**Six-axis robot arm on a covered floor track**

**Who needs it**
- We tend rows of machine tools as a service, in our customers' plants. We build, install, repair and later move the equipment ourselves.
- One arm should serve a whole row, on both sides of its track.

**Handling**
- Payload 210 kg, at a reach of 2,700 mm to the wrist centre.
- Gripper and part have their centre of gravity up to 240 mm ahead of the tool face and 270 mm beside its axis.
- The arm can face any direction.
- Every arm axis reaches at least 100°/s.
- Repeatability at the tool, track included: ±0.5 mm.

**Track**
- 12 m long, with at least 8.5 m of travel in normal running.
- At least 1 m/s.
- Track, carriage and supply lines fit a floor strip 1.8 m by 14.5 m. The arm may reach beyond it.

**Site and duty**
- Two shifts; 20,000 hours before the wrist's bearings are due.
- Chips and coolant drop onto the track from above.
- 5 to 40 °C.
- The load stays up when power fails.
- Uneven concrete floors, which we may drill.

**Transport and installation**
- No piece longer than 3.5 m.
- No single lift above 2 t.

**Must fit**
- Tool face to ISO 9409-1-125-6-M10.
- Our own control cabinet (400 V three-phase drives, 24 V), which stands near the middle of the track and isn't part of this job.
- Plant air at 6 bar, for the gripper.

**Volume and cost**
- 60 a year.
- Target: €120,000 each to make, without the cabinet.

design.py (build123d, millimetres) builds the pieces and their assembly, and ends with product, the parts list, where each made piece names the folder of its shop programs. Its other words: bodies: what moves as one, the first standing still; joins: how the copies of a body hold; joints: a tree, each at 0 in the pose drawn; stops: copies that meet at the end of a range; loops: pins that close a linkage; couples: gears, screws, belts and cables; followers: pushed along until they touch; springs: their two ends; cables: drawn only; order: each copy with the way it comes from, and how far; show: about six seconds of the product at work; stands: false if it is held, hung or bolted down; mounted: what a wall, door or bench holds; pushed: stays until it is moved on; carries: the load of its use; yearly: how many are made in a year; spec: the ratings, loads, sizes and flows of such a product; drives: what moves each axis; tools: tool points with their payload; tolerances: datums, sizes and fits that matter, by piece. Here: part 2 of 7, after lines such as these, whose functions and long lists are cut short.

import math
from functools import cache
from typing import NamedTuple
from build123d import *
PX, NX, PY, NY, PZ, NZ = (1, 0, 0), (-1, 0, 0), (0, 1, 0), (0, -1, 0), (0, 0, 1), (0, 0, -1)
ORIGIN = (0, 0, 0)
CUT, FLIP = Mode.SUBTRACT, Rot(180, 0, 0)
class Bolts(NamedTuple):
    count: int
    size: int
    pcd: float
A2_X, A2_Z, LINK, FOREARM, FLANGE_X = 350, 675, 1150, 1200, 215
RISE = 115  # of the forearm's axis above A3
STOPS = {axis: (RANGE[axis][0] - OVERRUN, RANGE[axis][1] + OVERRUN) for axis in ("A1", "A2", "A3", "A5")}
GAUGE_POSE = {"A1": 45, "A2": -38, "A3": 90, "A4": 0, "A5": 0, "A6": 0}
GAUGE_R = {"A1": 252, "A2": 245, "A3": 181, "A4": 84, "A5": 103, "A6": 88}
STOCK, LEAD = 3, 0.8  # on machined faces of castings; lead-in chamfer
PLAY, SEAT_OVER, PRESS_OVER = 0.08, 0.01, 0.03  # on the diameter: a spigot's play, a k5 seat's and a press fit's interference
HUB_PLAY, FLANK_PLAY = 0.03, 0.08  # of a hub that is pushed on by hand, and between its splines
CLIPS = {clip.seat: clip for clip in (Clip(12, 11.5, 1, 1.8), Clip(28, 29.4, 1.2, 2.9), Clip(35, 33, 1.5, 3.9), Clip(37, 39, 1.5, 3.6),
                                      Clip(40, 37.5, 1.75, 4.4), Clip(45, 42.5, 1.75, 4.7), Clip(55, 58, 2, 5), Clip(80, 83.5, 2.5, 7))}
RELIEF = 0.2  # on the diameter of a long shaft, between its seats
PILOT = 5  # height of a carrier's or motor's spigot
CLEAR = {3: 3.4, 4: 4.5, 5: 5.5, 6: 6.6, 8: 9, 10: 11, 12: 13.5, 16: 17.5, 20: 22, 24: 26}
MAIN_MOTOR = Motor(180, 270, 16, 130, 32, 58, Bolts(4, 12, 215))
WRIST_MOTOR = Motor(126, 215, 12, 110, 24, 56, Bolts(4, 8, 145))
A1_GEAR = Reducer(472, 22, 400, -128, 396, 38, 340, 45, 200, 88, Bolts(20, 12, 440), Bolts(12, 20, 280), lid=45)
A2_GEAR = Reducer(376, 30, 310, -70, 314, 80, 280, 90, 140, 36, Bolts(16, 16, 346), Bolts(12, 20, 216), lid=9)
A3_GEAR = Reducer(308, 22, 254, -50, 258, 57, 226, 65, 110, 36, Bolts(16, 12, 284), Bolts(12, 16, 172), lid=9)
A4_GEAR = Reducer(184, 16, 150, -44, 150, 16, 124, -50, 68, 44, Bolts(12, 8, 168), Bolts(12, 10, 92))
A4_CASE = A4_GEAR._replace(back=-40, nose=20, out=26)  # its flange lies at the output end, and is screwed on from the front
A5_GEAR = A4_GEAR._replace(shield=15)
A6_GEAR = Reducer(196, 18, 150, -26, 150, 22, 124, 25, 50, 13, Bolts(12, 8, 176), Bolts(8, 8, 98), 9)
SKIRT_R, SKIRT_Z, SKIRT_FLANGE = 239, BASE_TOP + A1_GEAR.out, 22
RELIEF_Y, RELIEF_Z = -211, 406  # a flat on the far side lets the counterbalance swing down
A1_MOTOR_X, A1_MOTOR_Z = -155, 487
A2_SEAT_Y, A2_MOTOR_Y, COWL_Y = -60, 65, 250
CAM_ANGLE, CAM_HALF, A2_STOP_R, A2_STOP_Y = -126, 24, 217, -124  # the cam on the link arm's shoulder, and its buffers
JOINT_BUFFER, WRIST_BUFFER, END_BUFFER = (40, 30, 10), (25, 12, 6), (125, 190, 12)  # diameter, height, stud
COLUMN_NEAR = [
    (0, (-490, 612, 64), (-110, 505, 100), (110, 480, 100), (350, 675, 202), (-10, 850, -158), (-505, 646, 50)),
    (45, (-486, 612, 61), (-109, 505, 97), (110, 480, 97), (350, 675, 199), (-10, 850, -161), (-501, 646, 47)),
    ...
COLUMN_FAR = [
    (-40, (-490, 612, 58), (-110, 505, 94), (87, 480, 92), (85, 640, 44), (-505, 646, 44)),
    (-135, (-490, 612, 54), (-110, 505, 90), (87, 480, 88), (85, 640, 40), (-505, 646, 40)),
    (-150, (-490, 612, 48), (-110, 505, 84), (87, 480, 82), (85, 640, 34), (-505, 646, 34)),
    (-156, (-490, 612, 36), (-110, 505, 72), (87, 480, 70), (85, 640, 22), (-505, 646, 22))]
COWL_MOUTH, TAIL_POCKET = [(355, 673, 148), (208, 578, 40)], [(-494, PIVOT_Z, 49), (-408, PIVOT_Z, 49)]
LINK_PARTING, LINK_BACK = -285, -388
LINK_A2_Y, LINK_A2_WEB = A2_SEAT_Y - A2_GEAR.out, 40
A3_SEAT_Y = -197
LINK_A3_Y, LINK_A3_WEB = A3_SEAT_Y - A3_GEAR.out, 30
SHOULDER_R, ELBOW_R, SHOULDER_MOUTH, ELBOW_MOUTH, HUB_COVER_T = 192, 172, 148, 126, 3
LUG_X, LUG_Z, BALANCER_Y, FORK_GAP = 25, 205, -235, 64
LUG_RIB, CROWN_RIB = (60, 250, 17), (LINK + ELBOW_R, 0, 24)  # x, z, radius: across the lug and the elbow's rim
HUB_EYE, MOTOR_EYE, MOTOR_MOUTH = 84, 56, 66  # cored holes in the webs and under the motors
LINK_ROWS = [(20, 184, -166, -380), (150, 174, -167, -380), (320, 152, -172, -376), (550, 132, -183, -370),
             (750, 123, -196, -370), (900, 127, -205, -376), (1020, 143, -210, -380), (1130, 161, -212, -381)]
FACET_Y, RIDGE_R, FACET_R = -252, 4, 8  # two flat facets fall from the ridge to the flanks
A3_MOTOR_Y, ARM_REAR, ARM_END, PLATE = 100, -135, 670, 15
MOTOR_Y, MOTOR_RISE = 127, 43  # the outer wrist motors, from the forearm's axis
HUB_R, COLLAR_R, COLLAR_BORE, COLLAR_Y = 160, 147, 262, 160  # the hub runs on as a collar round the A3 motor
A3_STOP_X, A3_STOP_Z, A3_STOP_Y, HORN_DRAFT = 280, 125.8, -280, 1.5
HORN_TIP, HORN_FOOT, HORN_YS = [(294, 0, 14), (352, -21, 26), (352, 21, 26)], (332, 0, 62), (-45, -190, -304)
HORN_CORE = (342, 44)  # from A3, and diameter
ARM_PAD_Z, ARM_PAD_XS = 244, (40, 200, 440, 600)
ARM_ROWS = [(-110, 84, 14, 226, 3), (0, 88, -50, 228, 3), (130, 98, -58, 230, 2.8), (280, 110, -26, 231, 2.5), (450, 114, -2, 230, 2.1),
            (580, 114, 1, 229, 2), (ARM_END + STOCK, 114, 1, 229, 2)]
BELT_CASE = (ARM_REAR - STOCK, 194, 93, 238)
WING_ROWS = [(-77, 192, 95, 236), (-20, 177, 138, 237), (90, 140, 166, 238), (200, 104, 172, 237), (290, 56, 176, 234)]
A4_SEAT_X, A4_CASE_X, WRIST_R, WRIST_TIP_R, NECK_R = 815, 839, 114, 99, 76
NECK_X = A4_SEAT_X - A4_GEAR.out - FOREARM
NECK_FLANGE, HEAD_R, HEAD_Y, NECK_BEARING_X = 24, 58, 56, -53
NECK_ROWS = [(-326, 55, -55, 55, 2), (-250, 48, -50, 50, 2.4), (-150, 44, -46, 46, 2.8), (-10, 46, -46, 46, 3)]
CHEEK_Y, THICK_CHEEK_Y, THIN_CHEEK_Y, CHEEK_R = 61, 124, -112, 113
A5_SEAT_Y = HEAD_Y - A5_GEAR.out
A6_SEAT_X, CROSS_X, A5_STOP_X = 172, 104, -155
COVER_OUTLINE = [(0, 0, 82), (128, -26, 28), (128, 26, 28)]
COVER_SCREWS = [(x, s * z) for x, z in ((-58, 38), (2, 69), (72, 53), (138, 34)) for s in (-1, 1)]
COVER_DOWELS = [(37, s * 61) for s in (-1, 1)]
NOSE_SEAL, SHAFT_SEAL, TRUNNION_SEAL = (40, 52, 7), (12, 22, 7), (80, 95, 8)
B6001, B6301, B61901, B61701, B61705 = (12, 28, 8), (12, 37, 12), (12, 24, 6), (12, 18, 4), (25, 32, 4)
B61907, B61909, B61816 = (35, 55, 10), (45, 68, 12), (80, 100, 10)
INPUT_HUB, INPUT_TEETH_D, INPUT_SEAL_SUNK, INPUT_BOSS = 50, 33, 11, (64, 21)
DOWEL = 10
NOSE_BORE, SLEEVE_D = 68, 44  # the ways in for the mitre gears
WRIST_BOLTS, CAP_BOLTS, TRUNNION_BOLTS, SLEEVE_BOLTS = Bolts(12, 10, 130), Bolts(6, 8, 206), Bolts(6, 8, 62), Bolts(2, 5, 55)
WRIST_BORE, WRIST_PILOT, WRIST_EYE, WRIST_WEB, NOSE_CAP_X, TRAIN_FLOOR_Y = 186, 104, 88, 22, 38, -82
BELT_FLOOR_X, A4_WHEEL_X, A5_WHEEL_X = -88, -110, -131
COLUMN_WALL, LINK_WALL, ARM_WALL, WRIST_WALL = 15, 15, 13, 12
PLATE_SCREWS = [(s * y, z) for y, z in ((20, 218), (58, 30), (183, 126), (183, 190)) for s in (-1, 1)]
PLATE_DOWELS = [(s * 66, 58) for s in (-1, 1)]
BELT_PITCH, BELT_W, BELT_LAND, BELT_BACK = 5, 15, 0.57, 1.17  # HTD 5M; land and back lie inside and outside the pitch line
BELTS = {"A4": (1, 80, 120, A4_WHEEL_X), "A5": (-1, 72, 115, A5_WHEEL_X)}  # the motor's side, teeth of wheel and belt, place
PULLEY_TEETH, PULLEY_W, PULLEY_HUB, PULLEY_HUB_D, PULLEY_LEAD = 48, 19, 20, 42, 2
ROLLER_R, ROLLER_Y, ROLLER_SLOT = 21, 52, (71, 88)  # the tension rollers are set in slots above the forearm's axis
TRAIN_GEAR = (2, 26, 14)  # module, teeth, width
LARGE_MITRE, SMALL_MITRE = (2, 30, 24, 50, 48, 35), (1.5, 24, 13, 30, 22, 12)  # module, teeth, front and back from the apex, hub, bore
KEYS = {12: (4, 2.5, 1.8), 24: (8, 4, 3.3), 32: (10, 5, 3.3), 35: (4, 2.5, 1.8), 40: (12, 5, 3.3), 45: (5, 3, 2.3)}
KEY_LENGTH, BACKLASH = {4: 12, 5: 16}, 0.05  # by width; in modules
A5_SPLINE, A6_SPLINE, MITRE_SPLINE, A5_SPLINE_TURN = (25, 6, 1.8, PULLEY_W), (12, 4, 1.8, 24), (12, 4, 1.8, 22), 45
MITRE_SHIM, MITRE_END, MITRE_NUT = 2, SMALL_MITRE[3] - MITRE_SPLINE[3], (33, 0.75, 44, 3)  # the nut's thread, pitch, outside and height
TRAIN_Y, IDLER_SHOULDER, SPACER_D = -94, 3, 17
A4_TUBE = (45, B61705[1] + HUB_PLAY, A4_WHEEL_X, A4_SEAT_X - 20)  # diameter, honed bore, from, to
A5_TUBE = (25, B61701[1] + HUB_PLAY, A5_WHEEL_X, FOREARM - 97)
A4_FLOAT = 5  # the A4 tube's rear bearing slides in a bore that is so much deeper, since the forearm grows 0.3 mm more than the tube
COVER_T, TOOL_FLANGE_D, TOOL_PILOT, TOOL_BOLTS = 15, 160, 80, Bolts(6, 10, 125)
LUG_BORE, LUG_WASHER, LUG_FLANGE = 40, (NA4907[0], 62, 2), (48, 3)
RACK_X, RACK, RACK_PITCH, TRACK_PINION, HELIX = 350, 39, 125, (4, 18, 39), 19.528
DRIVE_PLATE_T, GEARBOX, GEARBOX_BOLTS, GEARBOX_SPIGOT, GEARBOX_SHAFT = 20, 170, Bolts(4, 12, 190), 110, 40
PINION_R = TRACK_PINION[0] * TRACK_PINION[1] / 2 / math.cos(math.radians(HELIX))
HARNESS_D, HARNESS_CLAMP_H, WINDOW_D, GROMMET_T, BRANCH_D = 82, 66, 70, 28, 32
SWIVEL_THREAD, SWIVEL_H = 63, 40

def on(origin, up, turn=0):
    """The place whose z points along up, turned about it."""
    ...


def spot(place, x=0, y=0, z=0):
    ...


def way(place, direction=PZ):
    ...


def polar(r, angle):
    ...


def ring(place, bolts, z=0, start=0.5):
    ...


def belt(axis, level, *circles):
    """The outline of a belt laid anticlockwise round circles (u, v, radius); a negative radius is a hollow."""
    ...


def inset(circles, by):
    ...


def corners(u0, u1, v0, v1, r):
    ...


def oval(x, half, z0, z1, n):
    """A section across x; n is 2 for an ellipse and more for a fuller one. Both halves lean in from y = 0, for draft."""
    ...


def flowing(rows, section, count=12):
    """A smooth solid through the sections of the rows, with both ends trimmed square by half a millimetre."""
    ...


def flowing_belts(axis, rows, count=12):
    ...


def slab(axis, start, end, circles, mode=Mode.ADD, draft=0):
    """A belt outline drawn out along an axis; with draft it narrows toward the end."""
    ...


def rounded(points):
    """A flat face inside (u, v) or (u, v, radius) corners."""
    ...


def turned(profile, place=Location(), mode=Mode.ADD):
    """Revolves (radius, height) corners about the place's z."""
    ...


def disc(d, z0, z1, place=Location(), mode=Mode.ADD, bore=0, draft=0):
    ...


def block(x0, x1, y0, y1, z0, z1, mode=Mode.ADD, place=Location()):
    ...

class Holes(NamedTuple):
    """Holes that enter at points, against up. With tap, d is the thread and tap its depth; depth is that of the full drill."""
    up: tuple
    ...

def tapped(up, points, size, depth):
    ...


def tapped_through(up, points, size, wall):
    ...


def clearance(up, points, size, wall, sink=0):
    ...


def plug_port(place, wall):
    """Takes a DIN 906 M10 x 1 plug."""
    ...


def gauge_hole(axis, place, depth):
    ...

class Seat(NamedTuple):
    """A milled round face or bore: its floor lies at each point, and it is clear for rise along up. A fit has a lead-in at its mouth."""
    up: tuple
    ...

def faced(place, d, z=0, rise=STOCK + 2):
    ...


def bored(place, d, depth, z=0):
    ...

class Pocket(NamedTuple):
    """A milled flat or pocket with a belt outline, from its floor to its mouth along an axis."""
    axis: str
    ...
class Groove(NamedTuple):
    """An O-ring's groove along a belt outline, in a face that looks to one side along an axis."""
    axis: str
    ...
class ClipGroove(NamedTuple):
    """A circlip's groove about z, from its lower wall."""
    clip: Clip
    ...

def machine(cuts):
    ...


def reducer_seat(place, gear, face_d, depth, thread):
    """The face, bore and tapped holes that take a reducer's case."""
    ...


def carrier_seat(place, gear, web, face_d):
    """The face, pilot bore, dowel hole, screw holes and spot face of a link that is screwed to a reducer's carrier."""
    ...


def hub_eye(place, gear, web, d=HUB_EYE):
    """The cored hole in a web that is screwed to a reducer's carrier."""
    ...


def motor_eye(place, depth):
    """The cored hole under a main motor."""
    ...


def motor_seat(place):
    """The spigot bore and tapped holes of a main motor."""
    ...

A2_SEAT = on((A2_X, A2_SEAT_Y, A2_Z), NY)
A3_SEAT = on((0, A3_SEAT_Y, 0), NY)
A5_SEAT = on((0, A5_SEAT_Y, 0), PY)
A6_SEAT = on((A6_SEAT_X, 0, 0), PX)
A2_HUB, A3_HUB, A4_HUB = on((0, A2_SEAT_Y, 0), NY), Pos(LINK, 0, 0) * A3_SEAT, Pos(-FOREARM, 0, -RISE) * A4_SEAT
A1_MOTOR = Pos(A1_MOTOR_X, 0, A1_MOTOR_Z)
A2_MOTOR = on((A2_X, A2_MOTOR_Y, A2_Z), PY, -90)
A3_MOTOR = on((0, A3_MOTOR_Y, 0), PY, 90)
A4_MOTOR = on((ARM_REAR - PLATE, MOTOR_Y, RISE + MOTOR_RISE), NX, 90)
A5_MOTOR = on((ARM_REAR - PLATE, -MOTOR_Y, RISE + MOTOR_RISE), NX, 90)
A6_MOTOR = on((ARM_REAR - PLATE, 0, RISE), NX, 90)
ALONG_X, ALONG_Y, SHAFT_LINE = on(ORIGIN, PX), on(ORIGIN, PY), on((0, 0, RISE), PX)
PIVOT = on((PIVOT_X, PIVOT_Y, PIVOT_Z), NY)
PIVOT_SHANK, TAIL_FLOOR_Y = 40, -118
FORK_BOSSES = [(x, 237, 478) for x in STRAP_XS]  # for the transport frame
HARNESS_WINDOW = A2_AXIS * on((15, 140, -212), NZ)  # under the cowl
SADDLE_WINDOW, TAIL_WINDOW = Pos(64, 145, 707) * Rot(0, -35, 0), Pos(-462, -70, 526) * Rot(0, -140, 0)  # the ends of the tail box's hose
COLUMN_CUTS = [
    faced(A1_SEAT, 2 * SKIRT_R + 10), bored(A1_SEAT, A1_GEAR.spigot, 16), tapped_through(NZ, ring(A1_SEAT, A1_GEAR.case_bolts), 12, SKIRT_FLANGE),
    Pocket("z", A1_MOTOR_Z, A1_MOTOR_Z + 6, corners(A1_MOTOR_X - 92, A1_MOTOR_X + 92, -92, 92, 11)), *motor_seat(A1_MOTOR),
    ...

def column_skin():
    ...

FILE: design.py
@cache
def column_room():
    """The hollow body with the motor well, and the rooms of both reducers"""
    with BuildPart() as room:
        add(flowing_belts("y", [(y - 12 if y else -24, *inset(circles, COLUMN_WALL)) for y, *circles in COLUMN_NEAR[:-1]], 14))
        slab("y", -10, -138, inset(COLUMN_FAR[1][1:], COLUMN_WALL))
        block(-600, 215, -300, 300, 300, A1_MOTOR_Z - 13, CUT)  # floor
        block(-600, -345, -300, 300, 300, 800, CUT)  # tail
        disc(2 * SKIRT_R - 16, 300, A1_MOTOR_Z - 16, mode=CUT)
        turned([(0, STOCK), (200, STOCK), (200, -12), (85, -14), (48, -26), (0, -26)], A2_MOTOR, CUT)  # the A2 motor's wall
        for boss in ring(A2_MOTOR, MAIN_MOTOR.bolts):
            disc(34, 0, 33, on(boss, NY), CUT, draft=5)
        slab("z", A1_MOTOR_Z - 20, A1_MOTOR_Z + STOCK, corners(A1_MOTOR_X - 90, A1_MOTOR_X + 90, -90, 90, 10), CUT)
        slab("z", 600, 760, corners(A1_MOTOR_X - 110, 40, -110, 110, 28))
        disc(A1_GEAR.spigot - 2 * STOCK, SKIRT_Z - 20, 390)
        turned([(0, 360), (186, 360), (213, 390, 20), (206, 439, 16), (140, 458), (0, 458)], Pos(0, 4, 0))
        block(-SKIRT_R, SKIRT_R, -SKIRT_R, RELIEF_Y + 12, SKIRT_Z, A1_MOTOR_Z, CUT)
        for boss in FORK_BOSSES:
            disc(34, -36, 0, on(boss, PY), CUT)
        disc(112, 440, 500)
        motor_eye(A1_MOTOR, 60)
        disc(A2_GEAR.spigot - 2 * STOCK, -50, 20, A2_SEAT)
        motor_eye(A2_MOTOR, 40)
        slab("y", 150, COWL_Y + 20, COWL_MOUTH)
        for window, depth in ((HARNESS_WINDOW, 55), (SADDLE_WINDOW, 55), (TAIL_WINDOW, 88)):
            disc(WINDOW_D, -depth, 15, window)
        slab("y", 130, TAIL_FLOOR_Y, TAIL_POCKET, draft=3)
        disc(PIVOT_SHANK - 10, -100, 15, PIVOT)
    return room.part


@cache
def column_casting():
    with BuildPart() as casting:
        add(column_skin())
        add(column_room(), mode=CUT)
    return casting.part


def make_column():
    with BuildPart() as column:
        add(column_casting())
        machine(COLUMN_CUTS)
    return column.part


# ---------------------------------------------------------------- Link arm

def link_section(x, half, ridge, back):
    flank = [(FACET_Y - FACET_R, half - FACET_R - 1, FACET_R), (LINK_PARTING, half - 100, 100), (back + 36, half - 38, 36)]
    return belt("x", x, (ridge - RIDGE_R, 0, RIDGE_R), *flank, *((y, -z, r) for y, z, r in reversed(flank)))


def link_hollow(x, half, ridge, back):
    flank = [(FACET_Y - 20, half - 27, 26), (back + 36, half - 38, 36)]
    return belt("x", x, *inset([(ridge - 28, 0, 26), *flank, *((y, -z, r) for y, z, r in reversed(flank))], LINK_WALL))


SHOULDER_BACK, ELBOW_BACK = on((0, LINK_BACK, 0), NY), on((LINK, LINK_BACK, 0), NY)
SHOULDER_BOLTS, ELBOW_BOLTS = Bolts(4, 6, 2 * SHOULDER_MOUTH + 22), Bolts(4, 6, 2 * ELBOW_MOUTH + 22)
LUG_FACE = on((LUG_X, -325, LUG_Z), NY)
LUG_WIDTH, CROWN_YS = 155, (-300, -210)
LINK_CUTS = [
    *carrier_seat(A2_HUB, A2_GEAR, LINK_A2_WEB, 330), *carrier_seat(A3_HUB, A3_GEAR, LINK_A3_WEB, 262),
    faced(SHOULDER_BACK, 2 * SHOULDER_R), faced(ELBOW_BACK, 2 * ELBOW_R), faced(LUG_FACE, 47, rise=70), faced(LUG_FACE * FLIP, 50, LUG_WIDTH, 20),
    tapped(NY, ring(SHOULDER_BACK, SHOULDER_BOLTS) + ring(ELBOW_BACK, ELBOW_BOLTS), 6, 12),
    Holes(NY, [spot(LUG_FACE)], LUG_BORE, LUG_WIDTH + 3, ream=True), gauge_hole("A2", on((GAUGE_R["A2"], -169, 0), PY), 11),
    gauge_hole("A3", on((LINK + GAUGE_R["A3"], CROWN_YS[1], 0), PY), CROWN_YS[1] - CROWN_YS[0] + 3)]


@cache
def link_skin():
    with BuildPart() as skin:
        add(flowing(LINK_ROWS, link_section))
        turned([(0, LINK_BACK - STOCK), (SHOULDER_R - 4, LINK_BACK - STOCK, 16), (SHOULDER_R, LINK_PARTING - 4), (SHOULDER_R - 5, LINK_A2_Y - 8, 15),
                (160, LINK_A2_Y - 6), (156, LINK_A2_Y + STOCK), (0, LINK_A2_Y + STOCK)], ALONG_Y)
        turned([(0, LINK_BACK - STOCK), (ELBOW_R - 4, LINK_BACK - STOCK, 18), (ELBOW_R, LINK_PARTING - 4),
                (ELBOW_R - 3, A3_SEAT_Y - 6, 4), (0, A3_SEAT_Y - 6)], Pos(LINK, 0, 0) * ALONG_Y)
        lug, back = [(LUG_X, LUG_Z, 58), (-30, 120, 50), (130, 95, 50)], spot(LUG_FACE)[1]
        loft([Face(belt("y", y, *inset(lug, by))) for y, by in ((back, 4), (LINK_PARTING - 4, 0), (back + LUG_WIDTH + STOCK, 4))], ruled=True)
        for rib, far, near in ((LUG_RIB, back + 4, back + LUG_WIDTH - 2), (CROWN_RIB, *CROWN_YS)):
            loft([Face(belt("y", y, *inset([rib], by))) for y, by in ((far, 2), (LINK_PARTING - 1, 0), (near, 3))], ruled=True)
        cam = [(*polar(r, CAM_ANGLE), CAM_HALF) for r in (A2_STOP_R - 8, A2_STOP_R + 8)]
        heel = [(*polar(150, CAM_ANGLE), 60), (*polar(A2_STOP_R + 8, CAM_ANGLE), CAM_HALF + 8)]
        loft([Face(belt("y", y, *inset(heel, by))) for y, by in ((LINK_PARTING - 16, 6), (LINK_PARTING - 4, 0), (-174, 4))], ruled=True)
        slab("y", -180, A2_STOP_Y + 16, cam, draft=1.2)
    return skin.part


@cache
def link_room():
    """The hollow that the harness runs through, and both hubs' mouths"""
    with BuildPart() as room:
        add(flowing(LINK_ROWS, link_hollow))
        disc(2 * SHOULDER_R - 14, LINK_A2_Y - LINK_A2_WEB - 12, 0, ALONG_Y, CUT)
        disc(2 * ELBOW_R + 8, LINK_A3_Y - LINK_A3_WEB - 8, 0, Pos(LINK, 0, 0) * ALONG_Y, CUT)
        block(0, 240, -400, 0, 140, 200, CUT)
        disc(2 * SHOULDER_MOUTH, 10, LINK_BACK - LINK_A2_Y + LINK_A2_WEB + STOCK, SHOULDER_BACK)
        disc(2 * ELBOW_MOUTH, 10, LINK_BACK - LINK_A3_Y + LINK_A3_WEB + STOCK, ELBOW_BACK)
        hub_eye(A2_HUB, A2_GEAR, LINK_A2_WEB)
        hub_eye(A3_HUB, A3_GEAR, LINK_A3_WEB)
    return room.part


@cache
def link_fork():
    """The slot that the counterbalance's rod swings in."""
    with BuildPart() as slot:
        extrude(Pos(0, BALANCER_Y, 0) * Rot(90, 0, 0) * rounded([(220, 178), (-10, 163, 100), (-200, 117), (-200, 290), (220, 290)]),
                FORK_GAP / 2, both=True)
    return slot.part


@cache
def link_recess():
    """The skirt's room for the A3 reducer"""
    with BuildPart() as recess:
        turned([(0, 0), (160, 0), (158, 38, 3), (136, 40), (134, A3_GEAR.out - STOCK), (0, A3_GEAR.out - STOCK)], A3_HUB)
    return recess.part


@cache
def link_casting():
    with BuildPart() as casting:
        add(link_skin())
        for hollow in (link_room(), link_fork(), link_recess()):
            add(hollow, mode=CUT)
    return casting.part


def make_link_arm():
    with BuildPart() as link:
        add(link_casting())
        machine(LINK_CUTS)
    return link.part


# ---------------------------------------------------------------- Arm housing

def wing_section(x, half, under, top, wall=0):
    return belt("x", x, *inset([(22 - half, under + 26, 22), (0, under + 22, 22), (half - 22, under + 26, 22),
                                (half - 22, top - 30, 22), (0, top - 22, 22), (22 - half, top - 30, 22)], wall))


A3_BUFFERS = [Rot(0, -angle, 0) * on((-A3_STOP_X, A3_STOP_Y, side * A3_STOP_Z), (0, 0, -side)) * Rot(-side * HORN_DRAFT, 0, 0)
              * Pos(0, 0, -JOINT_BUFFER[1]) for angle, side in zip(STOPS["A3"], (1, -1))]
HORN = Rot(0, -sum(STOPS["A3"]) / 2, 0)
A3_GAUGE = Rot(0, -GAUGE_POSE["A3"], 0) * on((GAUGE_R["A3"], A3_SEAT_Y, 0), NY)
ARM_FRONT, BELT_FLOOR = on((ARM_END, 0, RISE), PX), on((BELT_FLOOR_X, 0, RISE), NX)
BELT_ROOMS = [room for s in (-1, 1) for room in ([(0, RISE, 72 + 0.5 * s), (s * MOTOR_Y, RISE + MOTOR_RISE, 44)],
                                                 [(s * ROLLER_Y, RISE + z, ROLLER_R + 2) for z in (50, ROLLER_SLOT[1])])]
ARM_PADS = [(x, 0, ARM_PAD_Z) for x in ARM_PAD_XS]
KEY_PORTS = [Pos(x + PULLEY_W / 2, 0, ARM_PAD_Z) for x in (A4_WHEEL_X, A5_WHEEL_X)]  # for the wheels' set screws
KEY_PAD = (-111, 0, ARM_PAD_Z)
# The harness's hose crosses the link arm's plane ahead of the horn, where the link arm never comes, and ends in a clamp under the forearm
ELBOW_CLAMP, WING_CLIP = on((300, 0, -28), NZ, -125), on((24, 176, 166), PY, 8)
ARM_CUTS = [
    *reducer_seat(A3_SEAT, A3_GEAR, 326, 14, 26), faced(A3_MOTOR, COLLAR_BORE - 8), *motor_seat(A3_MOTOR),
    Pocket("x", ARM_REAR, ARM_REAR - 6, corners(-199, 199, 76, 241, 11)), Pocket("x", ARM_REAR, ARM_REAR - 6, corners(-102, 102, 11, 110, 11)),
    *(Pocket("x", BELT_FLOOR_X, ARM_REAR, room) for room in BELT_ROOMS), bored(BELT_FLOOR, B61909[1], B61909[2] + A4_FLOAT),
    tapped(NX, [(ARM_REAR, y, z) for y, z in PLATE_SCREWS], 8, 16), Holes(NX, [(ARM_REAR, y, z) for y, z in PLATE_DOWELS], 6, 11, ream=True),
    faced(ARM_FRONT, 2 * WRIST_R + 8), bored(ARM_FRONT, WRIST_PILOT, PILOT + 1), tapped(PX, ring(ARM_FRONT, WRIST_BOLTS), WRIST_BOLTS.size, 25),
    tapped(PZ, ARM_PADS, 10, 18), *(plug_port(port, 62) for port in KEY_PORTS), tapped(NZ, [spot(ELBOW_CLAMP)], 10, 24),
    *(tapped(way(place), [spot(place)], JOINT_BUFFER[2], 18) for place in A3_BUFFERS),
    tapped(PY, [spot(WING_CLIP)], 6, 12), gauge_hole("A3", A3_GAUGE, 18)]


def horn_foot(wall=0):
    """The round foot on the forearm's flank; with a wall, the room inside it."""
    (x, _, r), (root, top, _) = HORN_FOOT, HORN_YS
    turned([(0, root), (r + 12 - wall, root), (r - wall, top + 1.5 * wall, 6), (0, top + 1.5 * wall)], HORN * Pos(x, 0, 0) * ALONG_Y)


def horn_tip():
    """A wedge, with a buffer's seat on each side."""
    _, foot, tip = HORN_YS
    with BuildPart() as wedge:
        loft([HORN * Face(belt("y", y, *inset(HORN_TIP, by))) for y, by in ((foot + 5, -3), (tip, 0))], ruled=True)
        for place in A3_BUFFERS:
            split(bisect_by=Plane(place), keep=Keep.BOTTOM)
    return wedge.part


def arm_hub():
    with BuildPart() as hub:
        turned([(0, A3_SEAT_Y - STOCK), (HUB_R, A3_SEAT_Y - STOCK), (COLLAR_R, COLLAR_Y, 7), (0, COLLAR_Y)], ALONG_Y)
        slab("x", ARM_REAR - STOCK + 1, -200, corners(-104, 104, 9, 200, 12), CUT)  # room for the motor plate
    return hub.part


@cache
def arm_skin():
    with BuildPart() as skin:
        add(flowing(ARM_ROWS, oval))
        add(flowing(WING_ROWS, wing_section))
        extrude(Face(wing_section(*BELT_CASE)), 63, dir=PX)
        slab("x", ARM_REAR + 8, -66, corners(-168, -70, 30, 104, 12))
        slab("x", ARM_REAR - STOCK, -62, [(-58, 30, 14), (58, 30, 14), (0, RISE, 98)])
        slab("x", ARM_REAR - STOCK, -78, [(0, RISE, 80), (MOTOR_Y, RISE + MOTOR_RISE, 54)])
        add(arm_hub())
        for side in (-1, 1):  # web between hub and wing
            slab("y", 0, side * (COLLAR_Y - 14), corners(-30, 60, 120, 185, 15), draft=2)
        for x, y, z in [*ARM_PADS, KEY_PAD]:
            disc(40, 215, z, Pos(x, y, 0))
        disc(46, -20, 0, ELBOW_CLAMP)
        for boss in (WING_CLIP, A3_GAUGE):
            disc(30, -45, 0, boss, draft=3)
        horn_foot()
        add(horn_tip())
        turned([(0, STOCK), (COLLAR_BORE / 2 - 2, STOCK, 3), (COLLAR_BORE / 2 + 2, 110), (0, 110)], A3_MOTOR, CUT)
    return skin.part


@cache
def arm_room():
    """The hollow round the wrist shafts and the A3 input gear, and the belt case"""
    with BuildPart() as room:
        add(flowing(ARM_ROWS, lambda x, half, z0, z1, n: oval(x, half - ARM_WALL, z0 + ARM_WALL, z1 - ARM_WALL, n)))
        slab("z", 178, 216, [(-30, -128, 22), (170, -50, 22), (170, 50, 22), (-30, 128, 22)])
        slab("x", -76, -32, corners(-158, 158, 152, 214, 15))
        slab("x", -80, -55, corners(-146, -60, 80, 200, 15))
        disc(2 * (HUB_R - ARM_WALL) - 8, -158, A3_MOTOR_Y - 30, ALONG_Y, draft=2)
        horn_foot(ARM_WALL)
        disc(HORN_CORE[1], HORN_YS[1] + 30, A3_STOP_Y + 16, HORN * Pos(HORN_CORE[0], 0, 0) * ALONG_Y, draft=2)
        block(-200, ARM_REAR + ARM_WALL, -118, 118, -5, 100, CUT)
        slab("x", -200, BELT_FLOOR_X + 28, [(-58, 26, 16), (58, 26, 16), (0, RISE, 103)], CUT)
        block(ARM_END - 36, ARM_END + 10, -150, 150, -50, 300, CUT)
        disc(2 * COLLAR_R, A3_MOTOR_Y - 31, 170, ALONG_Y, CUT)
        disc(A3_GEAR.spigot - 2 * STOCK, -54, 20, A3_SEAT)
        motor_eye(A3_MOTOR, 40)
        disc(WRIST_EYE, -50, 20, ARM_FRONT)
        disc(MOTOR_EYE, -40, 10, BELT_FLOOR)
        for outline in BELT_ROOMS:
            slab("x", ARM_REAR - 20, BELT_FLOOR_X - STOCK, inset(outline, STOCK))
    return room.part


@cache
def arm_casting():
    with BuildPart() as casting:
        add(arm_skin())
        add(arm_room(), mode=CUT)
    return casting.part


def make_arm_housing():
    with BuildPart() as housing:
        add(arm_casting())
        machine(ARM_CUTS)
    return housing.part


# ---------------------------------------------------------------- Wrist neck and swing frame

NECK_ROOT, NECK_NOSE = on((NECK_X, 0, 0), NX), on((NECK_BEARING_X, 0, 0), PX)
HEAD_DRIVE, HEAD_IDLE = on((0, HEAD_Y, 0), PY), on((0, -HEAD_Y, 0), NY)
NECK_GROOVES, NECK_PORT = [Groove("y", s * HEAD_Y, s, [(0, 0, 37.25)]) for s in (1, -1)], Pos(0, 0, HEAD_R + 1)
NECK_CUTS = [
    faced(NECK_ROOT, 186), bored(NECK_ROOT, A4_GEAR.pilot, PILOT + 1), tapped(NX, ring(NECK_ROOT, A4_GEAR.carrier_bolts), 10, 17),
    faced(HEAD_DRIVE, 2 * HEAD_R + 4), bored(HEAD_DRIVE, A5_GEAR.pilot, HEAD_Y - 14), tapped(PY, ring(HEAD_DRIVE, A5_GEAR.carrier_bolts), 10, 17),
    faced(HEAD_IDLE, 2 * HEAD_R + 4), bored(HEAD_IDLE, SLEEVE_D, HEAD_Y - 20), tapped(NY, ring(HEAD_IDLE, TRUNNION_BOLTS), 8, 13), *NECK_GROOVES]
# The cone behind the A6 seat lands flat on a buffer at either end of A5's swing
CONE_R, CONE_X, CONE_ANGLE = 80, 131, STOPS["A5"][1] - 90
A5_BUFFER_Z = polar(CONE_X, CONE_ANGLE)[0] - polar(CONE_R, CONE_ANGLE)[1] - WRIST_BUFFER[1]
A5_BUFFERS = [on((A5_STOP_X, 0, s * A5_BUFFER_Z), (0, 0, s)) for s in (1, -1)]
NECK_CUTS += [faced(place, WRIST_BUFFER[0] + 2) for place in A5_BUFFERS]

NECK_DRILLED = [plug_port(NECK_PORT, 30), *(tapped_through(way(place), [spot(place)], WRIST_BUFFER[2], 14) for place in A5_BUFFERS),
                gauge_hole("A4", on((NECK_X, 0, GAUGE_R["A4"]), NX), 17), gauge_hole("A5", on((-GAUGE_R["A5"], 45, 0), PY), 9)]
NECK_SEAT_X, NECK_THROAT = NECK_BEARING_X + 5, 46
NECK_SHOULDER_X = NECK_BEARING_X - B61907[2]
NECK_SEAL_X = NECK_SHOULDER_X - NOSE_SEAL[2] - 1
NECK_BORE = [(NOSE_BORE / 2 + 2, HEAD_R + 1), (NOSE_BORE / 2, HEAD_R - 11), (NOSE_BORE / 2, NOSE_CAP_X),
             (NOSE_BORE / 2 - 1, NOSE_CAP_X), (NOSE_BORE / 2 - 1, NECK_SEAT_X),
             (B61907[1] / 2 + LEAD, NECK_SEAT_X), (B61907[1] / 2, NECK_SEAT_X - LEAD), (B61907[1] / 2, NECK_SHOULDER_X),
             (NOSE_SEAL[1] / 2, NECK_SHOULDER_X), (NOSE_SEAL[1] / 2, NECK_SEAL_X)]
NECK_GROOVE = ClipGroove(CLIPS[B61907[1]], NECK_BEARING_X)


@cache
def neck_skin():
    with BuildPart() as skin:
        add(flowing(NECK_ROWS, oval, 8))
        turned([(0, NECK_X - STOCK), (NECK_R, NECK_X - STOCK), (NECK_R - 2, NECK_X + NECK_FLANGE, 6),
                (54, NECK_X + NECK_FLANGE + 3, 14), (44, NECK_X + 50), (0, NECK_X + 50)], ALONG_X)
        turned([(0, -HEAD_Y - STOCK), (HEAD_R - 1, -HEAD_Y - STOCK), (HEAD_R + 1, 0), (HEAD_R - 1, HEAD_Y + STOCK), (0, HEAD_Y + STOCK)], ALONG_Y)
        slab("x", NECK_X - STOCK, NECK_X + 14, [(0, NECK_R - 12, 10), (0, GAUGE_R["A4"], 7)])  # gauge lug
    return skin.part


@cache
def neck_room():
    with BuildPart() as room:
        turned([(0, NECK_X - 20), (31, NECK_X - 20), (31, -95), (NECK_THROAT / 2, -80), (NECK_THROAT / 2, NECK_SEAT_X + STOCK),
                (30, NECK_SEAT_X + STOCK), (30, HEAD_R + 20), (0, HEAD_R + 20)], ALONG_X)
    return room.part


@cache
def neck_casting():
    with BuildPart() as casting:
        add(neck_skin())
        add(neck_room(), mode=CUT)
    return casting.part


def make_neck():
    with BuildPart() as neck:
        add(neck_casting())
        turned([(0, NECK_BORE[0][1]), *NECK_BORE, (0, NECK_BORE[-1][1])], ALONG_X, CUT)
        add([ALONG_X * cutter for cutter in NECK_GROOVE.cutters()], mode=CUT)
        machine(NECK_CUTS + NECK_DRILLED)
    return neck.part


THICK_FACE, THIN_FACE = on((0, THICK_CHEEK_Y, 0), PY), on((0, THIN_CHEEK_Y, 0), NY)
SLEEVE_SEAT = on((CROSS_X, TRAIN_FLOOR_Y, 0), NY)
THICK_CHEEK, TRAIN_POCKET = [(0, 0, CHEEK_R + 2), (122, -38, 32), (122, 38, 32)], [(0, 0, 54), (CROSS_X, 0, 35)]
CAP_GROOVE, COVER_GROOVE = Groove("y", THICK_CHEEK_Y, 1, [(0, 0, 95.75)]), Groove("y", THIN_CHEEK_Y, -1, inset(TRAIN_POCKET, -4))
A6_GROOVE = Groove("x", A6_SEAT_X, 1, [(0, 0, 79.75)])
OIL_PORTS = [on((-83, -97, 0), NX), on((122, THICK_CHEEK_Y, 42), PY)]  # with the neck's port they fill, vent and drain the bath


def cheek_flank(outline, side, out):
    """A place on a cheek's straight, drafted flank, so far out from its inner face; x runs from the round toward the tool."""
    (_, _, hub), _, (x, z, tip) = outline
    slope = math.degrees(math.asin((hub - tip) / math.hypot(x, z)) - math.atan2(z, x))
    return Rot(0, slope, 0) * Pos(0, side * CHEEK_Y, hub) * Rot(-side * CHEEK_DRAFT, 0, 0) * Pos(0, side * out, 0)


THIN_CHEEK, CHEEK_DRAFT = inset(COVER_OUTLINE, -2), 2
FLANK, SPARE_FLANK = cheek_flank(THICK_CHEEK, 1, 39), FLIP * cheek_flank(THIN_CHEEK, 1, 30)  # the first takes the bracket of the tool's hose
TOOL_CLAMP_X, TOOL_BRACKET_SCREWS = 8, [(62, s * 14, 0) for s in (-1, 1)]
SWING_DRILLED = [tapped(way(FLANK), [spot(FLANK, TOOL_CLAMP_X)], 10, 17), tapped(way(FLANK), [spot(FLANK, *p) for p in TOOL_BRACKET_SCREWS], 6, 13),
                 tapped(way(SPARE_FLANK), [spot(SPARE_FLANK, x) for x in (2, 62)], 6, 8),
                 *(plug_port(port, 31) for port in OIL_PORTS), Holes(NY, [(x, THIN_CHEEK_Y, z) for x, z in COVER_DOWELS], 6, 11, ream=True),
                 gauge_hole("A5", THICK_FACE * Pos(-GAUGE_R["A5"], 0), THICK_CHEEK_Y - CHEEK_Y + 2), gauge_hole("A6", A6_SEAT * Pos(0, GAUGE_R["A6"]), 12)]
TRUNNION_BEARING_Y = CHEEK_Y + TRUNNION_SEAL[2]
CROSS_BEARINGS, SLEEVE_NOSE = (SMALL_MITRE[3] + MITRE_SHIM, 69), 29
SWING_CUTS = [
    Pocket("y", THICK_CHEEK_Y, THICK_CHEEK_Y + 6, inset(THICK_CHEEK, -2)), faced(A5_SEAT, WRIST_BORE, rise=THICK_CHEEK_Y - A5_SEAT_Y),
    bored(A5_SEAT, A5_GEAR.spigot, A5_SEAT_Y - CHEEK_Y + 1), tapped(PY, ring(A5_SEAT, A5_GEAR.case_bolts), 8, 16),
    Holes(PY, ring(THICK_FACE, CAP_BOLTS), CAP_BOLTS.size, THICK_CHEEK_Y - CHEEK_Y + 1, 16),
    Pocket("y", THIN_CHEEK_Y, THIN_CHEEK_Y - 6, inset(COVER_OUTLINE, -4)), Pocket("y", TRAIN_FLOOR_Y, THIN_CHEEK_Y, TRAIN_POCKET),
    bored(on((0, TRAIN_FLOOR_Y, 0), NY), B61816[1] - 2 * SEAT_OVER, -TRAIN_FLOOR_Y - TRUNNION_BEARING_Y),
    bored(on((0, -TRUNNION_BEARING_Y, 0), NY), TRUNNION_SEAL[1], TRUNNION_SEAL[2] + 1),
    bored(SLEEVE_SEAT, SLEEVE_D, 1 - TRAIN_FLOOR_Y - SLEEVE_NOSE), Seat(NY, [(CROSS_X, -6, 0)], SLEEVE_D - 3, 24),
    tapped(NY, ring(SLEEVE_SEAT, SLEEVE_BOLTS), SLEEVE_BOLTS.size, 11), tapped(NY, [(x, THIN_CHEEK_Y, z) for x, z in COVER_SCREWS], 6, 13),
    *reducer_seat(A6_SEAT, A6_GEAR, 208, 12, 23), Seat(PX, [(CROSS_X + 4, 0, 0)], SLEEVE_D, 39), CAP_GROOVE, COVER_GROOVE, A6_GROOVE]


@cache
def swing_skin():
    with BuildPart() as skin:
        slab("y", CHEEK_Y, THICK_CHEEK_Y + STOCK, THICK_CHEEK, draft=CHEEK_DRAFT)
        slab("y", -CHEEK_Y, THIN_CHEEK_Y - STOCK, THIN_CHEEK, draft=CHEEK_DRAFT)
        turned([(0, CONE_X), (CONE_R, CONE_X), (101, CONE_X + (101 - CONE_R) * math.tan(math.radians(CONE_ANGLE)), 8),
                (101, A6_SEAT_X + STOCK), (0, A6_SEAT_X + STOCK)], ALONG_X)
        slab("y", -CHEEK_Y - 5, CHEEK_Y + 5, [(CROSS_X + 3, 0, 31), (135, -42, 10), (135, 42, 10)])
    return skin.part


@cache
def swing_room():
    with BuildPart() as room:
        disc(WRIST_BORE - 2 * STOCK, A5_SEAT_Y + STOCK, THICK_CHEEK_Y + 20, ALONG_Y)
        disc(A5_GEAR.spigot - 2 * STOCK, 0, THICK_CHEEK_Y, ALONG_Y)
        disc(TRUNNION_SEAL[1] - 2 * STOCK, THIN_CHEEK_Y - 20, 10, ALONG_Y)
        slab("y", TRAIN_FLOOR_Y - STOCK, THIN_CHEEK_Y - 15, inset(TRAIN_POCKET, STOCK))
        disc(A6_GEAR.spigot - 2 * STOCK, A6_GEAR.back - 3, 20, A6_SEAT)
        disc(SLEEVE_D - 9, -100, 80, on((CROSS_X, 0, 0), PY))
        slab("x", CROSS_X, 150, [(0, 0, 16), (50, 0, 16)])
        slab("y", 70, 100, [(112, -40, 18), (112, 40, 18)])  # cores out the thick cheek
    return room.part


@cache
def swing_casting():
    with BuildPart() as casting:
        add(swing_skin())
        add(swing_room(), mode=CUT)
    return casting.part


def make_swing_frame():
    with BuildPart() as frame:
        add(swing_casting())
        machine(SWING_CUTS + SWING_DRILLED)
    return frame.part


# ---------------------------------------------------------------- Wrist housing, covers and flange

A4_SOCKET, WRIST_FRONT, WRIST_RING_X = 18, A4_SEAT_X - A4_GEAR.out - 2, A4_CASE_X - 28
SEAM_W, SEAM_H = 3, 1
# The housing is screwed to the forearm through its rear web, and the driver goes in by the reducer's bore
WRIST_SCREWS = clearance(PZ, ring(Pos(0, 0, ARM_END + WRIST_WEB), WRIST_BOLTS), WRIST_BOLTS.size, WRIST_WEB)
WRIST_HOUSING_CUTS = [clearance(NZ, ring(Pos(0, 0, ARM_END), WRIST_BOLTS), WRIST_BOLTS.size, WRIST_WEB),
                      tapped(PZ, ring(Pos(0, 0, A4_CASE_X), A4_CASE.case_bolts), 8, 17), gauge_hole("A4", Pos(0, GAUGE_R["A4"], A4_CASE_X), 12)]
# Turned outlines as (radius, z), each from its end of the housing
WRIST_SPIGOT = [(WRIST_PILOT / 2 - LEAD, ARM_END - PILOT), ((WRIST_PILOT - PLAY) / 2, ARM_END - PILOT + LEAD), ((WRIST_PILOT - PLAY) / 2, ARM_END),
                (WRIST_R + 1, ARM_END)]
WRIST_SEAT = [(WRIST_BORE / 2 + LEAD, WRIST_FRONT), (WRIST_BORE / 2, WRIST_FRONT - LEAD), (WRIST_BORE / 2, A4_CASE_X),
              (A4_CASE.spigot / 2 + LEAD, A4_CASE_X), (A4_CASE.spigot / 2, A4_CASE_X - LEAD), (A4_CASE.spigot / 2, WRIST_RING_X - 6)]
WRIST_FLOOR = [(A4_CASE.spigot / 2, ARM_END + WRIST_WEB), (WRIST_EYE / 2 - 1, ARM_END + WRIST_WEB)]


def seam(d, z):
    disc(d + 2, z, z + SEAM_W, mode=CUT, bore=d - 2 * SEAM_H)


def wrist_skin():
    with BuildPart() as skin:
        turned([(0, ARM_END - PILOT - STOCK), (WRIST_PILOT / 2 + STOCK, ARM_END - PILOT - STOCK), (WRIST_PILOT / 2 + STOCK + 1, ARM_END - STOCK),
                (WRIST_R, ARM_END - STOCK), (WRIST_R - 3, 765, 1000), (WRIST_TIP_R, WRIST_FRONT, 4), (0, WRIST_FRONT)])
    return skin.part


def wrist_room():
    bore, mouth, floor = A4_CASE.spigot / 2 - STOCK, WRIST_BORE / 2 - STOCK, ARM_END + WRIST_WEB + STOCK
    with BuildPart() as room:
        turned([(0, ARM_END - 20), (WRIST_EYE / 2, ARM_END - 20), (WRIST_EYE / 2, floor), (WRIST_R - WRIST_WALL - 5, floor, 12),
                (WRIST_R - WRIST_WALL - 6, WRIST_RING_X - 16, 12), (bore, WRIST_RING_X), (bore, A4_CASE_X + STOCK), (mouth, A4_CASE_X + STOCK),
                (mouth, WRIST_FRONT + 10), (0, WRIST_FRONT + 10)])
    return room.part


def make_wrist_housing():
    with BuildPart() as housing:
        add(wrist_skin())
        add(wrist_room(), mode=CUT)
        turned([(0, WRIST_FRONT), *WRIST_SEAT, *WRIST_FLOOR, (0, ARM_END + WRIST_WEB)], mode=CUT)
        turned([(0, ARM_END - PILOT), *WRIST_SPIGOT, (WRIST_R + 1, ARM_END - 20), (0, ARM_END - 20)], mode=CUT)
        machine(WRIST_HOUSING_CUTS)
    return housing.part


PLATE_X = ARM_REAR - PLATE
PLATE_OUTLINE = [(-70, 16, 16), (70, 16, 16), (91, 75, 10), (122, 93, 10), (194, 93, 22), (194, 227, 22),
                 (0, 236, 22), (-194, 227, 22), (-194, 93, 22), (-122, 93, 10), (-91, 75, 10)]
MOTOR_PLATE_CUTS = [
    *(Pocket("x", ARM_REAR + 0.5, PLATE_X, [(s * ROLLER_Y, RISE + z, CLEAR[8] / 2) for z in ROLLER_SLOT]) for s in (-1, 1)),
    *(bored(place, WRIST_MOTOR.spigot, PLATE + 0.5) for place in (A4_MOTOR, A5_MOTOR, A6_MOTOR)),
    tapped_through(NX, [p for place in (A4_MOTOR, A5_MOTOR, A6_MOTOR) for p in ring(place, WRIST_MOTOR.bolts)], 8, PLATE),
    Holes(NX, [(PLATE_X, y, z) for y, z in PLATE_DOWELS], 6, PLATE + 3, ream=True),
    clearance(NX, [(PLATE_X, y, z) for y, z in PLATE_SCREWS], 8, PLATE), Seat(NX, [(PLATE_X + 8.5, y, z) for y, z in PLATE_SCREWS], 15, 8.5)]


def motor_plate_blank():
    with BuildPart() as blank:
        extrude(Plane.YZ.offset(PLATE_X) * rounded(PLATE_OUTLINE), PLATE, dir=PX)
    return blank.part


def make_motor_plate():
    with BuildPart() as plate:
        add(motor_plate_blank())
        machine(MOTOR_PLATE_CUTS)
    return plate.part


def make_hub_cover(bolts):
    with BuildPart() as cover:
        with BuildSketch():
            Circle(bolts.pcd / 2 + 9)
            Circle((SWIVEL_THREAD + 0.5) / 2, mode=CUT)
            with PolarLocations(bolts.pcd / 2, bolts.count, 180 / bolts.count):
                Circle(CLEAR[bolts.size] / 2, mode=CUT)
        extrude(amount=HUB_COVER_T)
    return cover.part


def make_shoulder_cover():
    return make_hub_cover(SHOULDER_BOLTS)


def make_elbow_cover():
    return make_hub_cover(ELBOW_BOLTS)


CAP_OUTSIDE = [(0, 22), (84, 22, 12), (94, 7), (CHEEK_R - 2, 7), (CHEEK_R - 1, 6), (CHEEK_R - 1, 0)]
CAP_INSIDE = [(92, 0), (92, 3), (91, 7), (78, 16), (0, 16)]
CAP_CUTS = [clearance(PZ, ring(Pos(0, 0, 7), CAP_BOLTS) + [(-GAUGE_R["A5"], 0, 7)], CAP_BOLTS.size, 7)]


def make_reducer_cap():
    with BuildPart() as cap:
        turned(CAP_OUTSIDE + CAP_INSIDE)
        machine(CAP_CUTS)
    return cap.part


GEAR_COVER_CUTS = [clearance(PZ, [(x, y, COVER_T) for x, y in COVER_SCREWS], 6, COVER_T),
                   Seat(PZ, [(x, y, COVER_T - 6) for x, y in COVER_SCREWS], 11.5, 6),
                   Seat(NZ, [(CROSS_X / 2, 0, 2)], B6001[0] + HUB_PLAY, 2), Holes(NZ, [(CROSS_X / 2, 0, 2)], 6, 10.2, 8.6),
                   Holes(NZ, [(x, y, 0) for x, y in COVER_DOWELS], 6.1, 8)]
COVER_CHAMFER = 3


def gear_cover_blank():
    with BuildPart() as blank:
        slab("z", 0, COVER_T, COVER_OUTLINE)
    return blank.part


def make_gear_cover():
    with BuildPart() as cover:
        add(gear_cover_blank())
        chamfer(cover.faces().sort_by(Axis.Z)[-1].edges(), COVER_CHAMFER)
        machine(GEAR_COVER_CUTS)
    return cover.part


# The tool face is ISO 9409-1-125-6-M10
FLANGE_T6, FLANGE_RIM_D, FLANGE_SEAM_Z = FLANGE_X - A6_SEAT_X - A6_GEAR.out, 188, 3
FLANGE_OUTSIDE = [(TOOL_FLANGE_D / 2 - 1, FLANGE_T6), (TOOL_FLANGE_D / 2, FLANGE_T6 - 1), (TOOL_FLANGE_D / 2, 9),
                  (FLANGE_RIM_D / 2 - 1, 9), (FLANGE_RIM_D / 2, 8), (FLANGE_RIM_D / 2, 1), (FLANGE_RIM_D / 2 - 1, 0)]
FLANGE_INSIDE = [(A6_GEAR.pilot / 2 + LEAD, 0), (A6_GEAR.pilot / 2, LEAD), (A6_GEAR.pilot / 2, FLANGE_T6 - 8),
                 (TOOL_PILOT / 2, FLANGE_T6 - 8), (TOOL_PILOT / 2, FLANGE_T6 - LEAD), (TOOL_PILOT / 2 + LEAD, FLANGE_T6)]
TOOL_FLANGE_CUTS = [
    tapped_through(PZ, ring(Pos(0, 0, FLANGE_T6), TOOL_BOLTS), TOOL_BOLTS.size, FLANGE_T6),
    Holes(PZ, [(r, 0, FLANGE_T6) for r in (-TOOL_BOLTS.pcd / 2, A6_GEAR.carrier_bolts.pcd / 2)], DOWEL, FLANGE_T6 + 3, ream=True),
    clearance(PZ, ring(Pos(0, 0, FLANGE_T6), A6_GEAR.carrier_bolts), 8, FLANGE_T6),
    Seat(PZ, ring(Pos(0, 0, 9), A6_GEAR.carrier_bolts), 14, FLANGE_T6 - 9), gauge_hole("A6", Pos(0, GAUGE_R["A6"], 9), 12)]


def make_tool_flange():
    with BuildPart() as flange:
        turned(FLANGE_OUTSIDE + FLANGE_INSIDE)
        seam(FLANGE_RIM_D, FLANGE_SEAM_Z)
        machine(TOOL_FLANGE_CUTS)
    return flange.part


# Trunnion and sleeve each carry a cross shaft on two bearings; z is the distance from the wrist's middle plane.
# The inner bearing takes 960 N at A6's rated torque, and lasts 30,000 h at the payload's torque and a third of full speed
SLEEVE_INSIDE = [(16, SLEEVE_NOSE), (16, CROSS_BEARINGS[0]), (B6301[1] / 2, CROSS_BEARINGS[0]), (B6301[1] / 2, 85 - LEAD), (B6301[1] / 2 + LEAD, 85)]
SLEEVE_PILOT = [((SLEEVE_D - PLAY / 2) / 2, SLEEVE_NOSE + LEAD), (SLEEVE_D / 2 - LEAD, SLEEVE_NOSE)]
# The cheek's bearing is tight only in the aluminium, N6, which takes 23 of its 25 to 51 microns of clearance; the trunnion is g5
TRUNNION_COLLAR, TRUNNION_R = TRUNNION_BEARING_Y + B61816[2], (B61816[0] - SEAT_OVER) / 2
TRUNNION_OUTSIDE = [(42, 85), (43, 84), (43, TRUNNION_COLLAR), (TRUNNION_R, TRUNNION_COLLAR), (TRUNNION_R, HEAD_Y + 3),
                    (B61816[0] / 2 - LEAD, HEAD_Y), (SLEEVE_PILOT[0][0], HEAD_Y), *SLEEVE_PILOT]
SLEEVE_OUTSIDE = [(32.5, 85), (33, 84.5), (33, -TRAIN_FLOOR_Y), (SLEEVE_PILOT[0][0], -TRAIN_FLOOR_Y), *SLEEVE_PILOT]
SLEEVE_GROOVE = ClipGroove(CLIPS[B6301[1]], CROSS_BEARINGS[1] + B6301[2])
TRUNNION_CUTS = [SLEEVE_GROOVE, clearance(PZ, ring(Pos(0, 0, 85), TRUNNION_BOLTS), 8, 85 - HEAD_Y)]
SLEEVE_CUTS = [SLEEVE_GROOVE, clearance(PZ, ring(Pos(0, 0, 85), SLEEVE_BOLTS), 5, 3)]


def make_trunnion():
    with BuildPart() as trunnion:
        turned(TRUNNION_OUTSIDE + SLEEVE_INSIDE)
        machine(TRUNNION_CUTS)
    return trunnion.part


def make_bearing_sleeve():
    with BuildPart() as sleeve:
        turned(SLEEVE_OUTSIDE + SLEEVE_INSIDE)
        machine(SLEEVE_CUTS)
    return sleeve.part


# ---------------------------------------------------------------- Gears and shafts

def teeth(module, count, helix=0):
    """The outline that a hob leaves, with a gap on +x: 20 degree involutes and rounded roots."""
    slant = math.cos(math.radians(helix))
    lean, pitch_r, tip = math.atan(math.tan(math.radians(20)) / slant), module * count / 2 / slant, 0.25 * module
    half = lambda v: module * (math.pi / 4 / slant + BACKLASH / 2) + v * math.tan(lean)
    low, k = tip - 1.25 * module, math.sin(lean) ** -2
    top = (math.sqrt(pitch_r ** 2 + k * module * (2 * pitch_r + module)) - pitch_r) / k
    hob = [(half(low) - tip / math.cos(lean) + tip * math.sin(g), low - tip * math.cos(g), math.tan(g)) for g in map(math.radians, (0, 25, 45, 60))]
    hob += [(half(v), v, 1 / math.tan(lean)) for v in (-0.9 * module, -0.45 * module, 0, top / 2, top)]
    flank = []
    for u, v, slope in hob:
        touch = -v * slope
        flank.append((math.hypot(pitch_r + v, touch), math.degrees(math.atan2(touch, pitch_r + v) - (touch - u) / pitch_r)))
    edges, step = [], 360 / count
    for n in range(count):
        rising = [polar(r, n * step + a) for r, a in flank]
        falling = [polar(r, (n + 1) * step - a) for r, a in reversed(flank)]
        edges += [Edge.make_spline(rising), Edge.make_line(rising[-1], falling[0]), Edge.make_spline(falling),
                  Edge.make_line(falling[-1], polar(flank[0][0], (n + 1) * step + flank[0][1]))]
    return Face(Wire(edges))


def hub_bore(d, tight):
    """A press fit or a push fit on a k5 shaft."""
    return d + (SEAT_OVER - PRESS_OVER if tight else HUB_PLAY)


def keyed_bore(d, z0, z1, tight=False):
    width, _, depth = KEYS[d]
    disc(hub_bore(d, tight), z0, z1, mode=CUT)
    block(0, d / 2 + depth, -width / 2, width / 2, z0, z1, CUT)


def splined_bore(spline, z0, z1, turn=0, relief=RELIEF):
    d, width, depth, _ = spline
    with BuildSketch(Plane.XY.offset(z0), mode=Mode.PRIVATE) as bore:
        Circle((d - relief + HUB_PLAY) / 2)
        with PolarLocations(d / 2 + RELIEF, 4, turn):
            Rectangle(2 * depth, width - FLANK_PLAY, mode=CUT)
    extrude(bore.sketch, z1 - z0, dir=PZ, mode=CUT)


def flutes(spline, z0):
    """They run along a shaft's end, from z0 upward."""
    d, width, depth, length = spline
    return [Pocket(axis, s * (d / 2 - depth), s * (d / 2 + 1), [(0, z, width / 2) for z in (z0, z0 + length)]) for axis in "xy" for s in (1, -1)]


def lead_ins(d, z0, z1):
    for z, inward in ((z0, 0.5), (z1, -0.5)):
        turned([(0, z), (d / 2 + 0.5, z), (d / 2, z + inward), (0, z + inward)], mode=CUT)


def make_train_gear():
    module, count, width = TRAIN_GEAR
    with BuildPart() as gear:
        extrude(teeth(module, count), width)
        keyed_bore(B6001[0], 0, width, tight=True)
        lead_ins(B6001[0], 0, width)
    return gear.part


IDLER_INSIDE = [(12, 0), (12, IDLER_SHOULDER), (B6001[1] / 2, IDLER_SHOULDER),
                (B6001[1] / 2, TRAIN_GEAR[2] - 0.5), (B6001[1] / 2 + 0.5, TRAIN_GEAR[2])]
IDLER_GROOVE = ClipGroove(CLIPS[B6001[1]], IDLER_SHOULDER + B6001[2])
IDLER_SPACER = TRAIN_Y - THIN_CHEEK_Y - IDLER_GROOVE.z
STUD_R, STUD_TOP, STUD_HEAD = (B6001[0] + SEAT_OVER) / 2, B6001[2] + IDLER_SPACER + 1.7, 6
STUD_OUTSIDE = [(0, STUD_TOP), (5.6, STUD_TOP), (STUD_R, STUD_TOP - 0.4), (STUD_R, 0), (SPACER_D / 2, 0), (SPACER_D / 2, -STUD_HEAD), (0, -STUD_HEAD)]
STUD_CUTS = [clearance(PZ, [(0, 0, STUD_TOP)], 6, STUD_TOP + STUD_HEAD)]


def make_idler_gear():
    with BuildPart() as gear:
        extrude(teeth(*TRAIN_GEAR[:2]), TRAIN_GEAR[2])
        turned([(0, 0), *IDLER_INSIDE, (0, TRAIN_GEAR[2])], mode=CUT)
        machine([IDLER_GROOVE])
    return gear.part


def make_idler_stud():
    return make_turned(STUD_OUTSIDE, STUD_CUTS)


def set_screw_hole(size, z, hub, bore, side=1):
    """A quarter turn from the key."""
    return Holes((0, side, 0), [(0, side * hub / 2, z)], size, (hub - bore) / 2 + 1.5, (hub - bore) / 2 + 1)


def pitch_radius(count):
    return count * BELT_PITCH / 2 / math.pi


BELT_TOOTH_R, BELT_TOOTH_IN = 1.4, 1.2  # a round tooth, and its centre inside the pitch line
PULLEY_SCREW = set_screw_hole(6, PULLEY_W + PULLEY_HUB / 2, PULLEY_HUB_D, WRIST_MOTOR.shaft)
WHEEL_BORE = {"A4": A4_TUBE[0], "A5": A5_TUBE[0] - RELIEF}
WHEEL_SCREW = {axis: set_screw_hole(6, PULLEY_W / 2, 2 * pitch_radius(BELTS[axis][1]), bore) for axis, bore in WHEEL_BORE.items()}
INPUT_SCREW = set_screw_hole(6, -45, INPUT_HUB, MAIN_MOTOR.shaft)
A4_INPUT_SCREW = set_screw_hole(6, A4_TUBE[3] - A4_SOCKET / 2, 60, A4_TUBE[0], -1)


def make_pulley(count, bore, screw, hub=0, spline=None):
    """With a hub it goes on a motor, and has chamfers for flanges, so that it slides into the slack belt."""
    r = pitch_radius(count)
    with BuildPart() as pulley:
        with BuildSketch():
            Circle(r - BELT_LAND)
            with PolarLocations(r - BELT_TOOTH_IN, count):
                Circle(BELT_TOOTH_R + 0.2, mode=CUT)
        extrude(amount=PULLEY_W)
        if hub:
            for z, inward in ((0, PULLEY_LEAD), (PULLEY_W, -PULLEY_LEAD)):
                turned([(r - 2 * PULLEY_LEAD, z), (r, z), (r, z + inward)], mode=CUT)
            disc(PULLEY_HUB_D, PULLEY_W, PULLEY_W + hub)
        else:
            for z in (0, PULLEY_W - 1):
                disc(2 * r + 5, z, z + 1)
        if spline:
            splined_bore(spline, 0, PULLEY_W, A5_SPLINE_TURN)
        else:
            keyed_bore(bore, 0, PULLEY_W + hub)
        machine([screw])
    return pulley.part


@cache
def belt_run(axis):
    """The pitch line round wheel, motor pulley and roller, with the roller pushed down until the belt is taut."""
    side, wheel, length, _ = BELTS[axis]
    low, high = ROLLER_SLOT
    while high - low > 0.001:
        z = (low + high) / 2
        run = [(0, 0, pitch_radius(wheel)),
               (side * MOTOR_Y, MOTOR_RISE, pitch_radius(PULLEY_TEETH))][::side] + [(side * ROLLER_Y, z, -ROLLER_R - BELT_BACK)]
        low, high = (z, high) if belt("z", 0, *run).length > length * BELT_PITCH else (low, z)
    return run


@cache
def belt_teeth(axis):
    side, wheel, count, _ = BELTS[axis]
    line, inner = (belt("z", 0, *inset(belt_run(axis), by)) for by in (0, BELT_TOOTH_IN))
    first = line.param_at_point((-side * pitch_radius(wheel), 0, 0))
    return [inner.closest_points(line @ ((first + k / count) % 1))[0] for k in range(count)]


def make_belt(axis):
    with BuildPart() as band:
        with BuildSketch():
            add(Face(belt("z", 0, *inset(belt_run(axis), -BELT_BACK)), [belt("z", 0, *inset(belt_run(axis), BELT_LAND))]))
            with Locations(*belt_teeth(axis)):
                Circle(BELT_TOOTH_R)
        extrude(amount=BELT_W / 2, both=True)
    return band.part


ROLLER_THREAD = tapped(NZ, [(0, 0, ARM_REAR - A5_WHEEL_X)], 8, 17)
ROLLER_RACE = [(10, 0), (10, 3), (14, 3), (14, PULLEY_W - 3), (10, PULLEY_W - 3), (10, PULLEY_W)]


def make_roller_axle():
    foot = ROLLER_THREAD.points[0][2]
    return make_turned([(0, foot), (10, foot), *ROLLER_RACE[1:-1], (10, PULLEY_W + 1), (0, PULLEY_W + 1)], [ROLLER_THREAD])


def make_tension_roller():
    race = [(r + 0.03, z + math.copysign(0.03, z - PULLEY_W / 2)) for r, z in ROLLER_RACE]
    return make_turned([*race, (ROLLER_R, race[-1][1]), (ROLLER_R, race[0][1])])


PINION_TWIST = math.degrees(TRACK_PINION[2] * math.tan(math.radians(HELIX)) / PINION_R)


def make_track_pinion():
    with BuildPart() as pinion:
        add(Solid.extrude_linear_with_rotation(teeth(*TRACK_PINION[:2], HELIX), ORIGIN, (0, 0, TRACK_PINION[2]), PINION_TWIST))
        keyed_bore(GEARBOX_SHAFT, 0, TRACK_PINION[2], tight=True)
        lead_ins(GEARBOX_SHAFT, 0, TRACK_PINION[2])
    return pinion.part


def make_felt_pinion():
    with BuildPart() as pinion:
        add(Solid.extrude_linear_with_rotation(teeth(*TRACK_PINION[:2], HELIX), ORIGIN, (0, 0, TRACK_PINION[2]), PINION_TWIST))
        disc(12.1, 0, TRACK_PINION[2], mode=CUT)
    return pinion.part
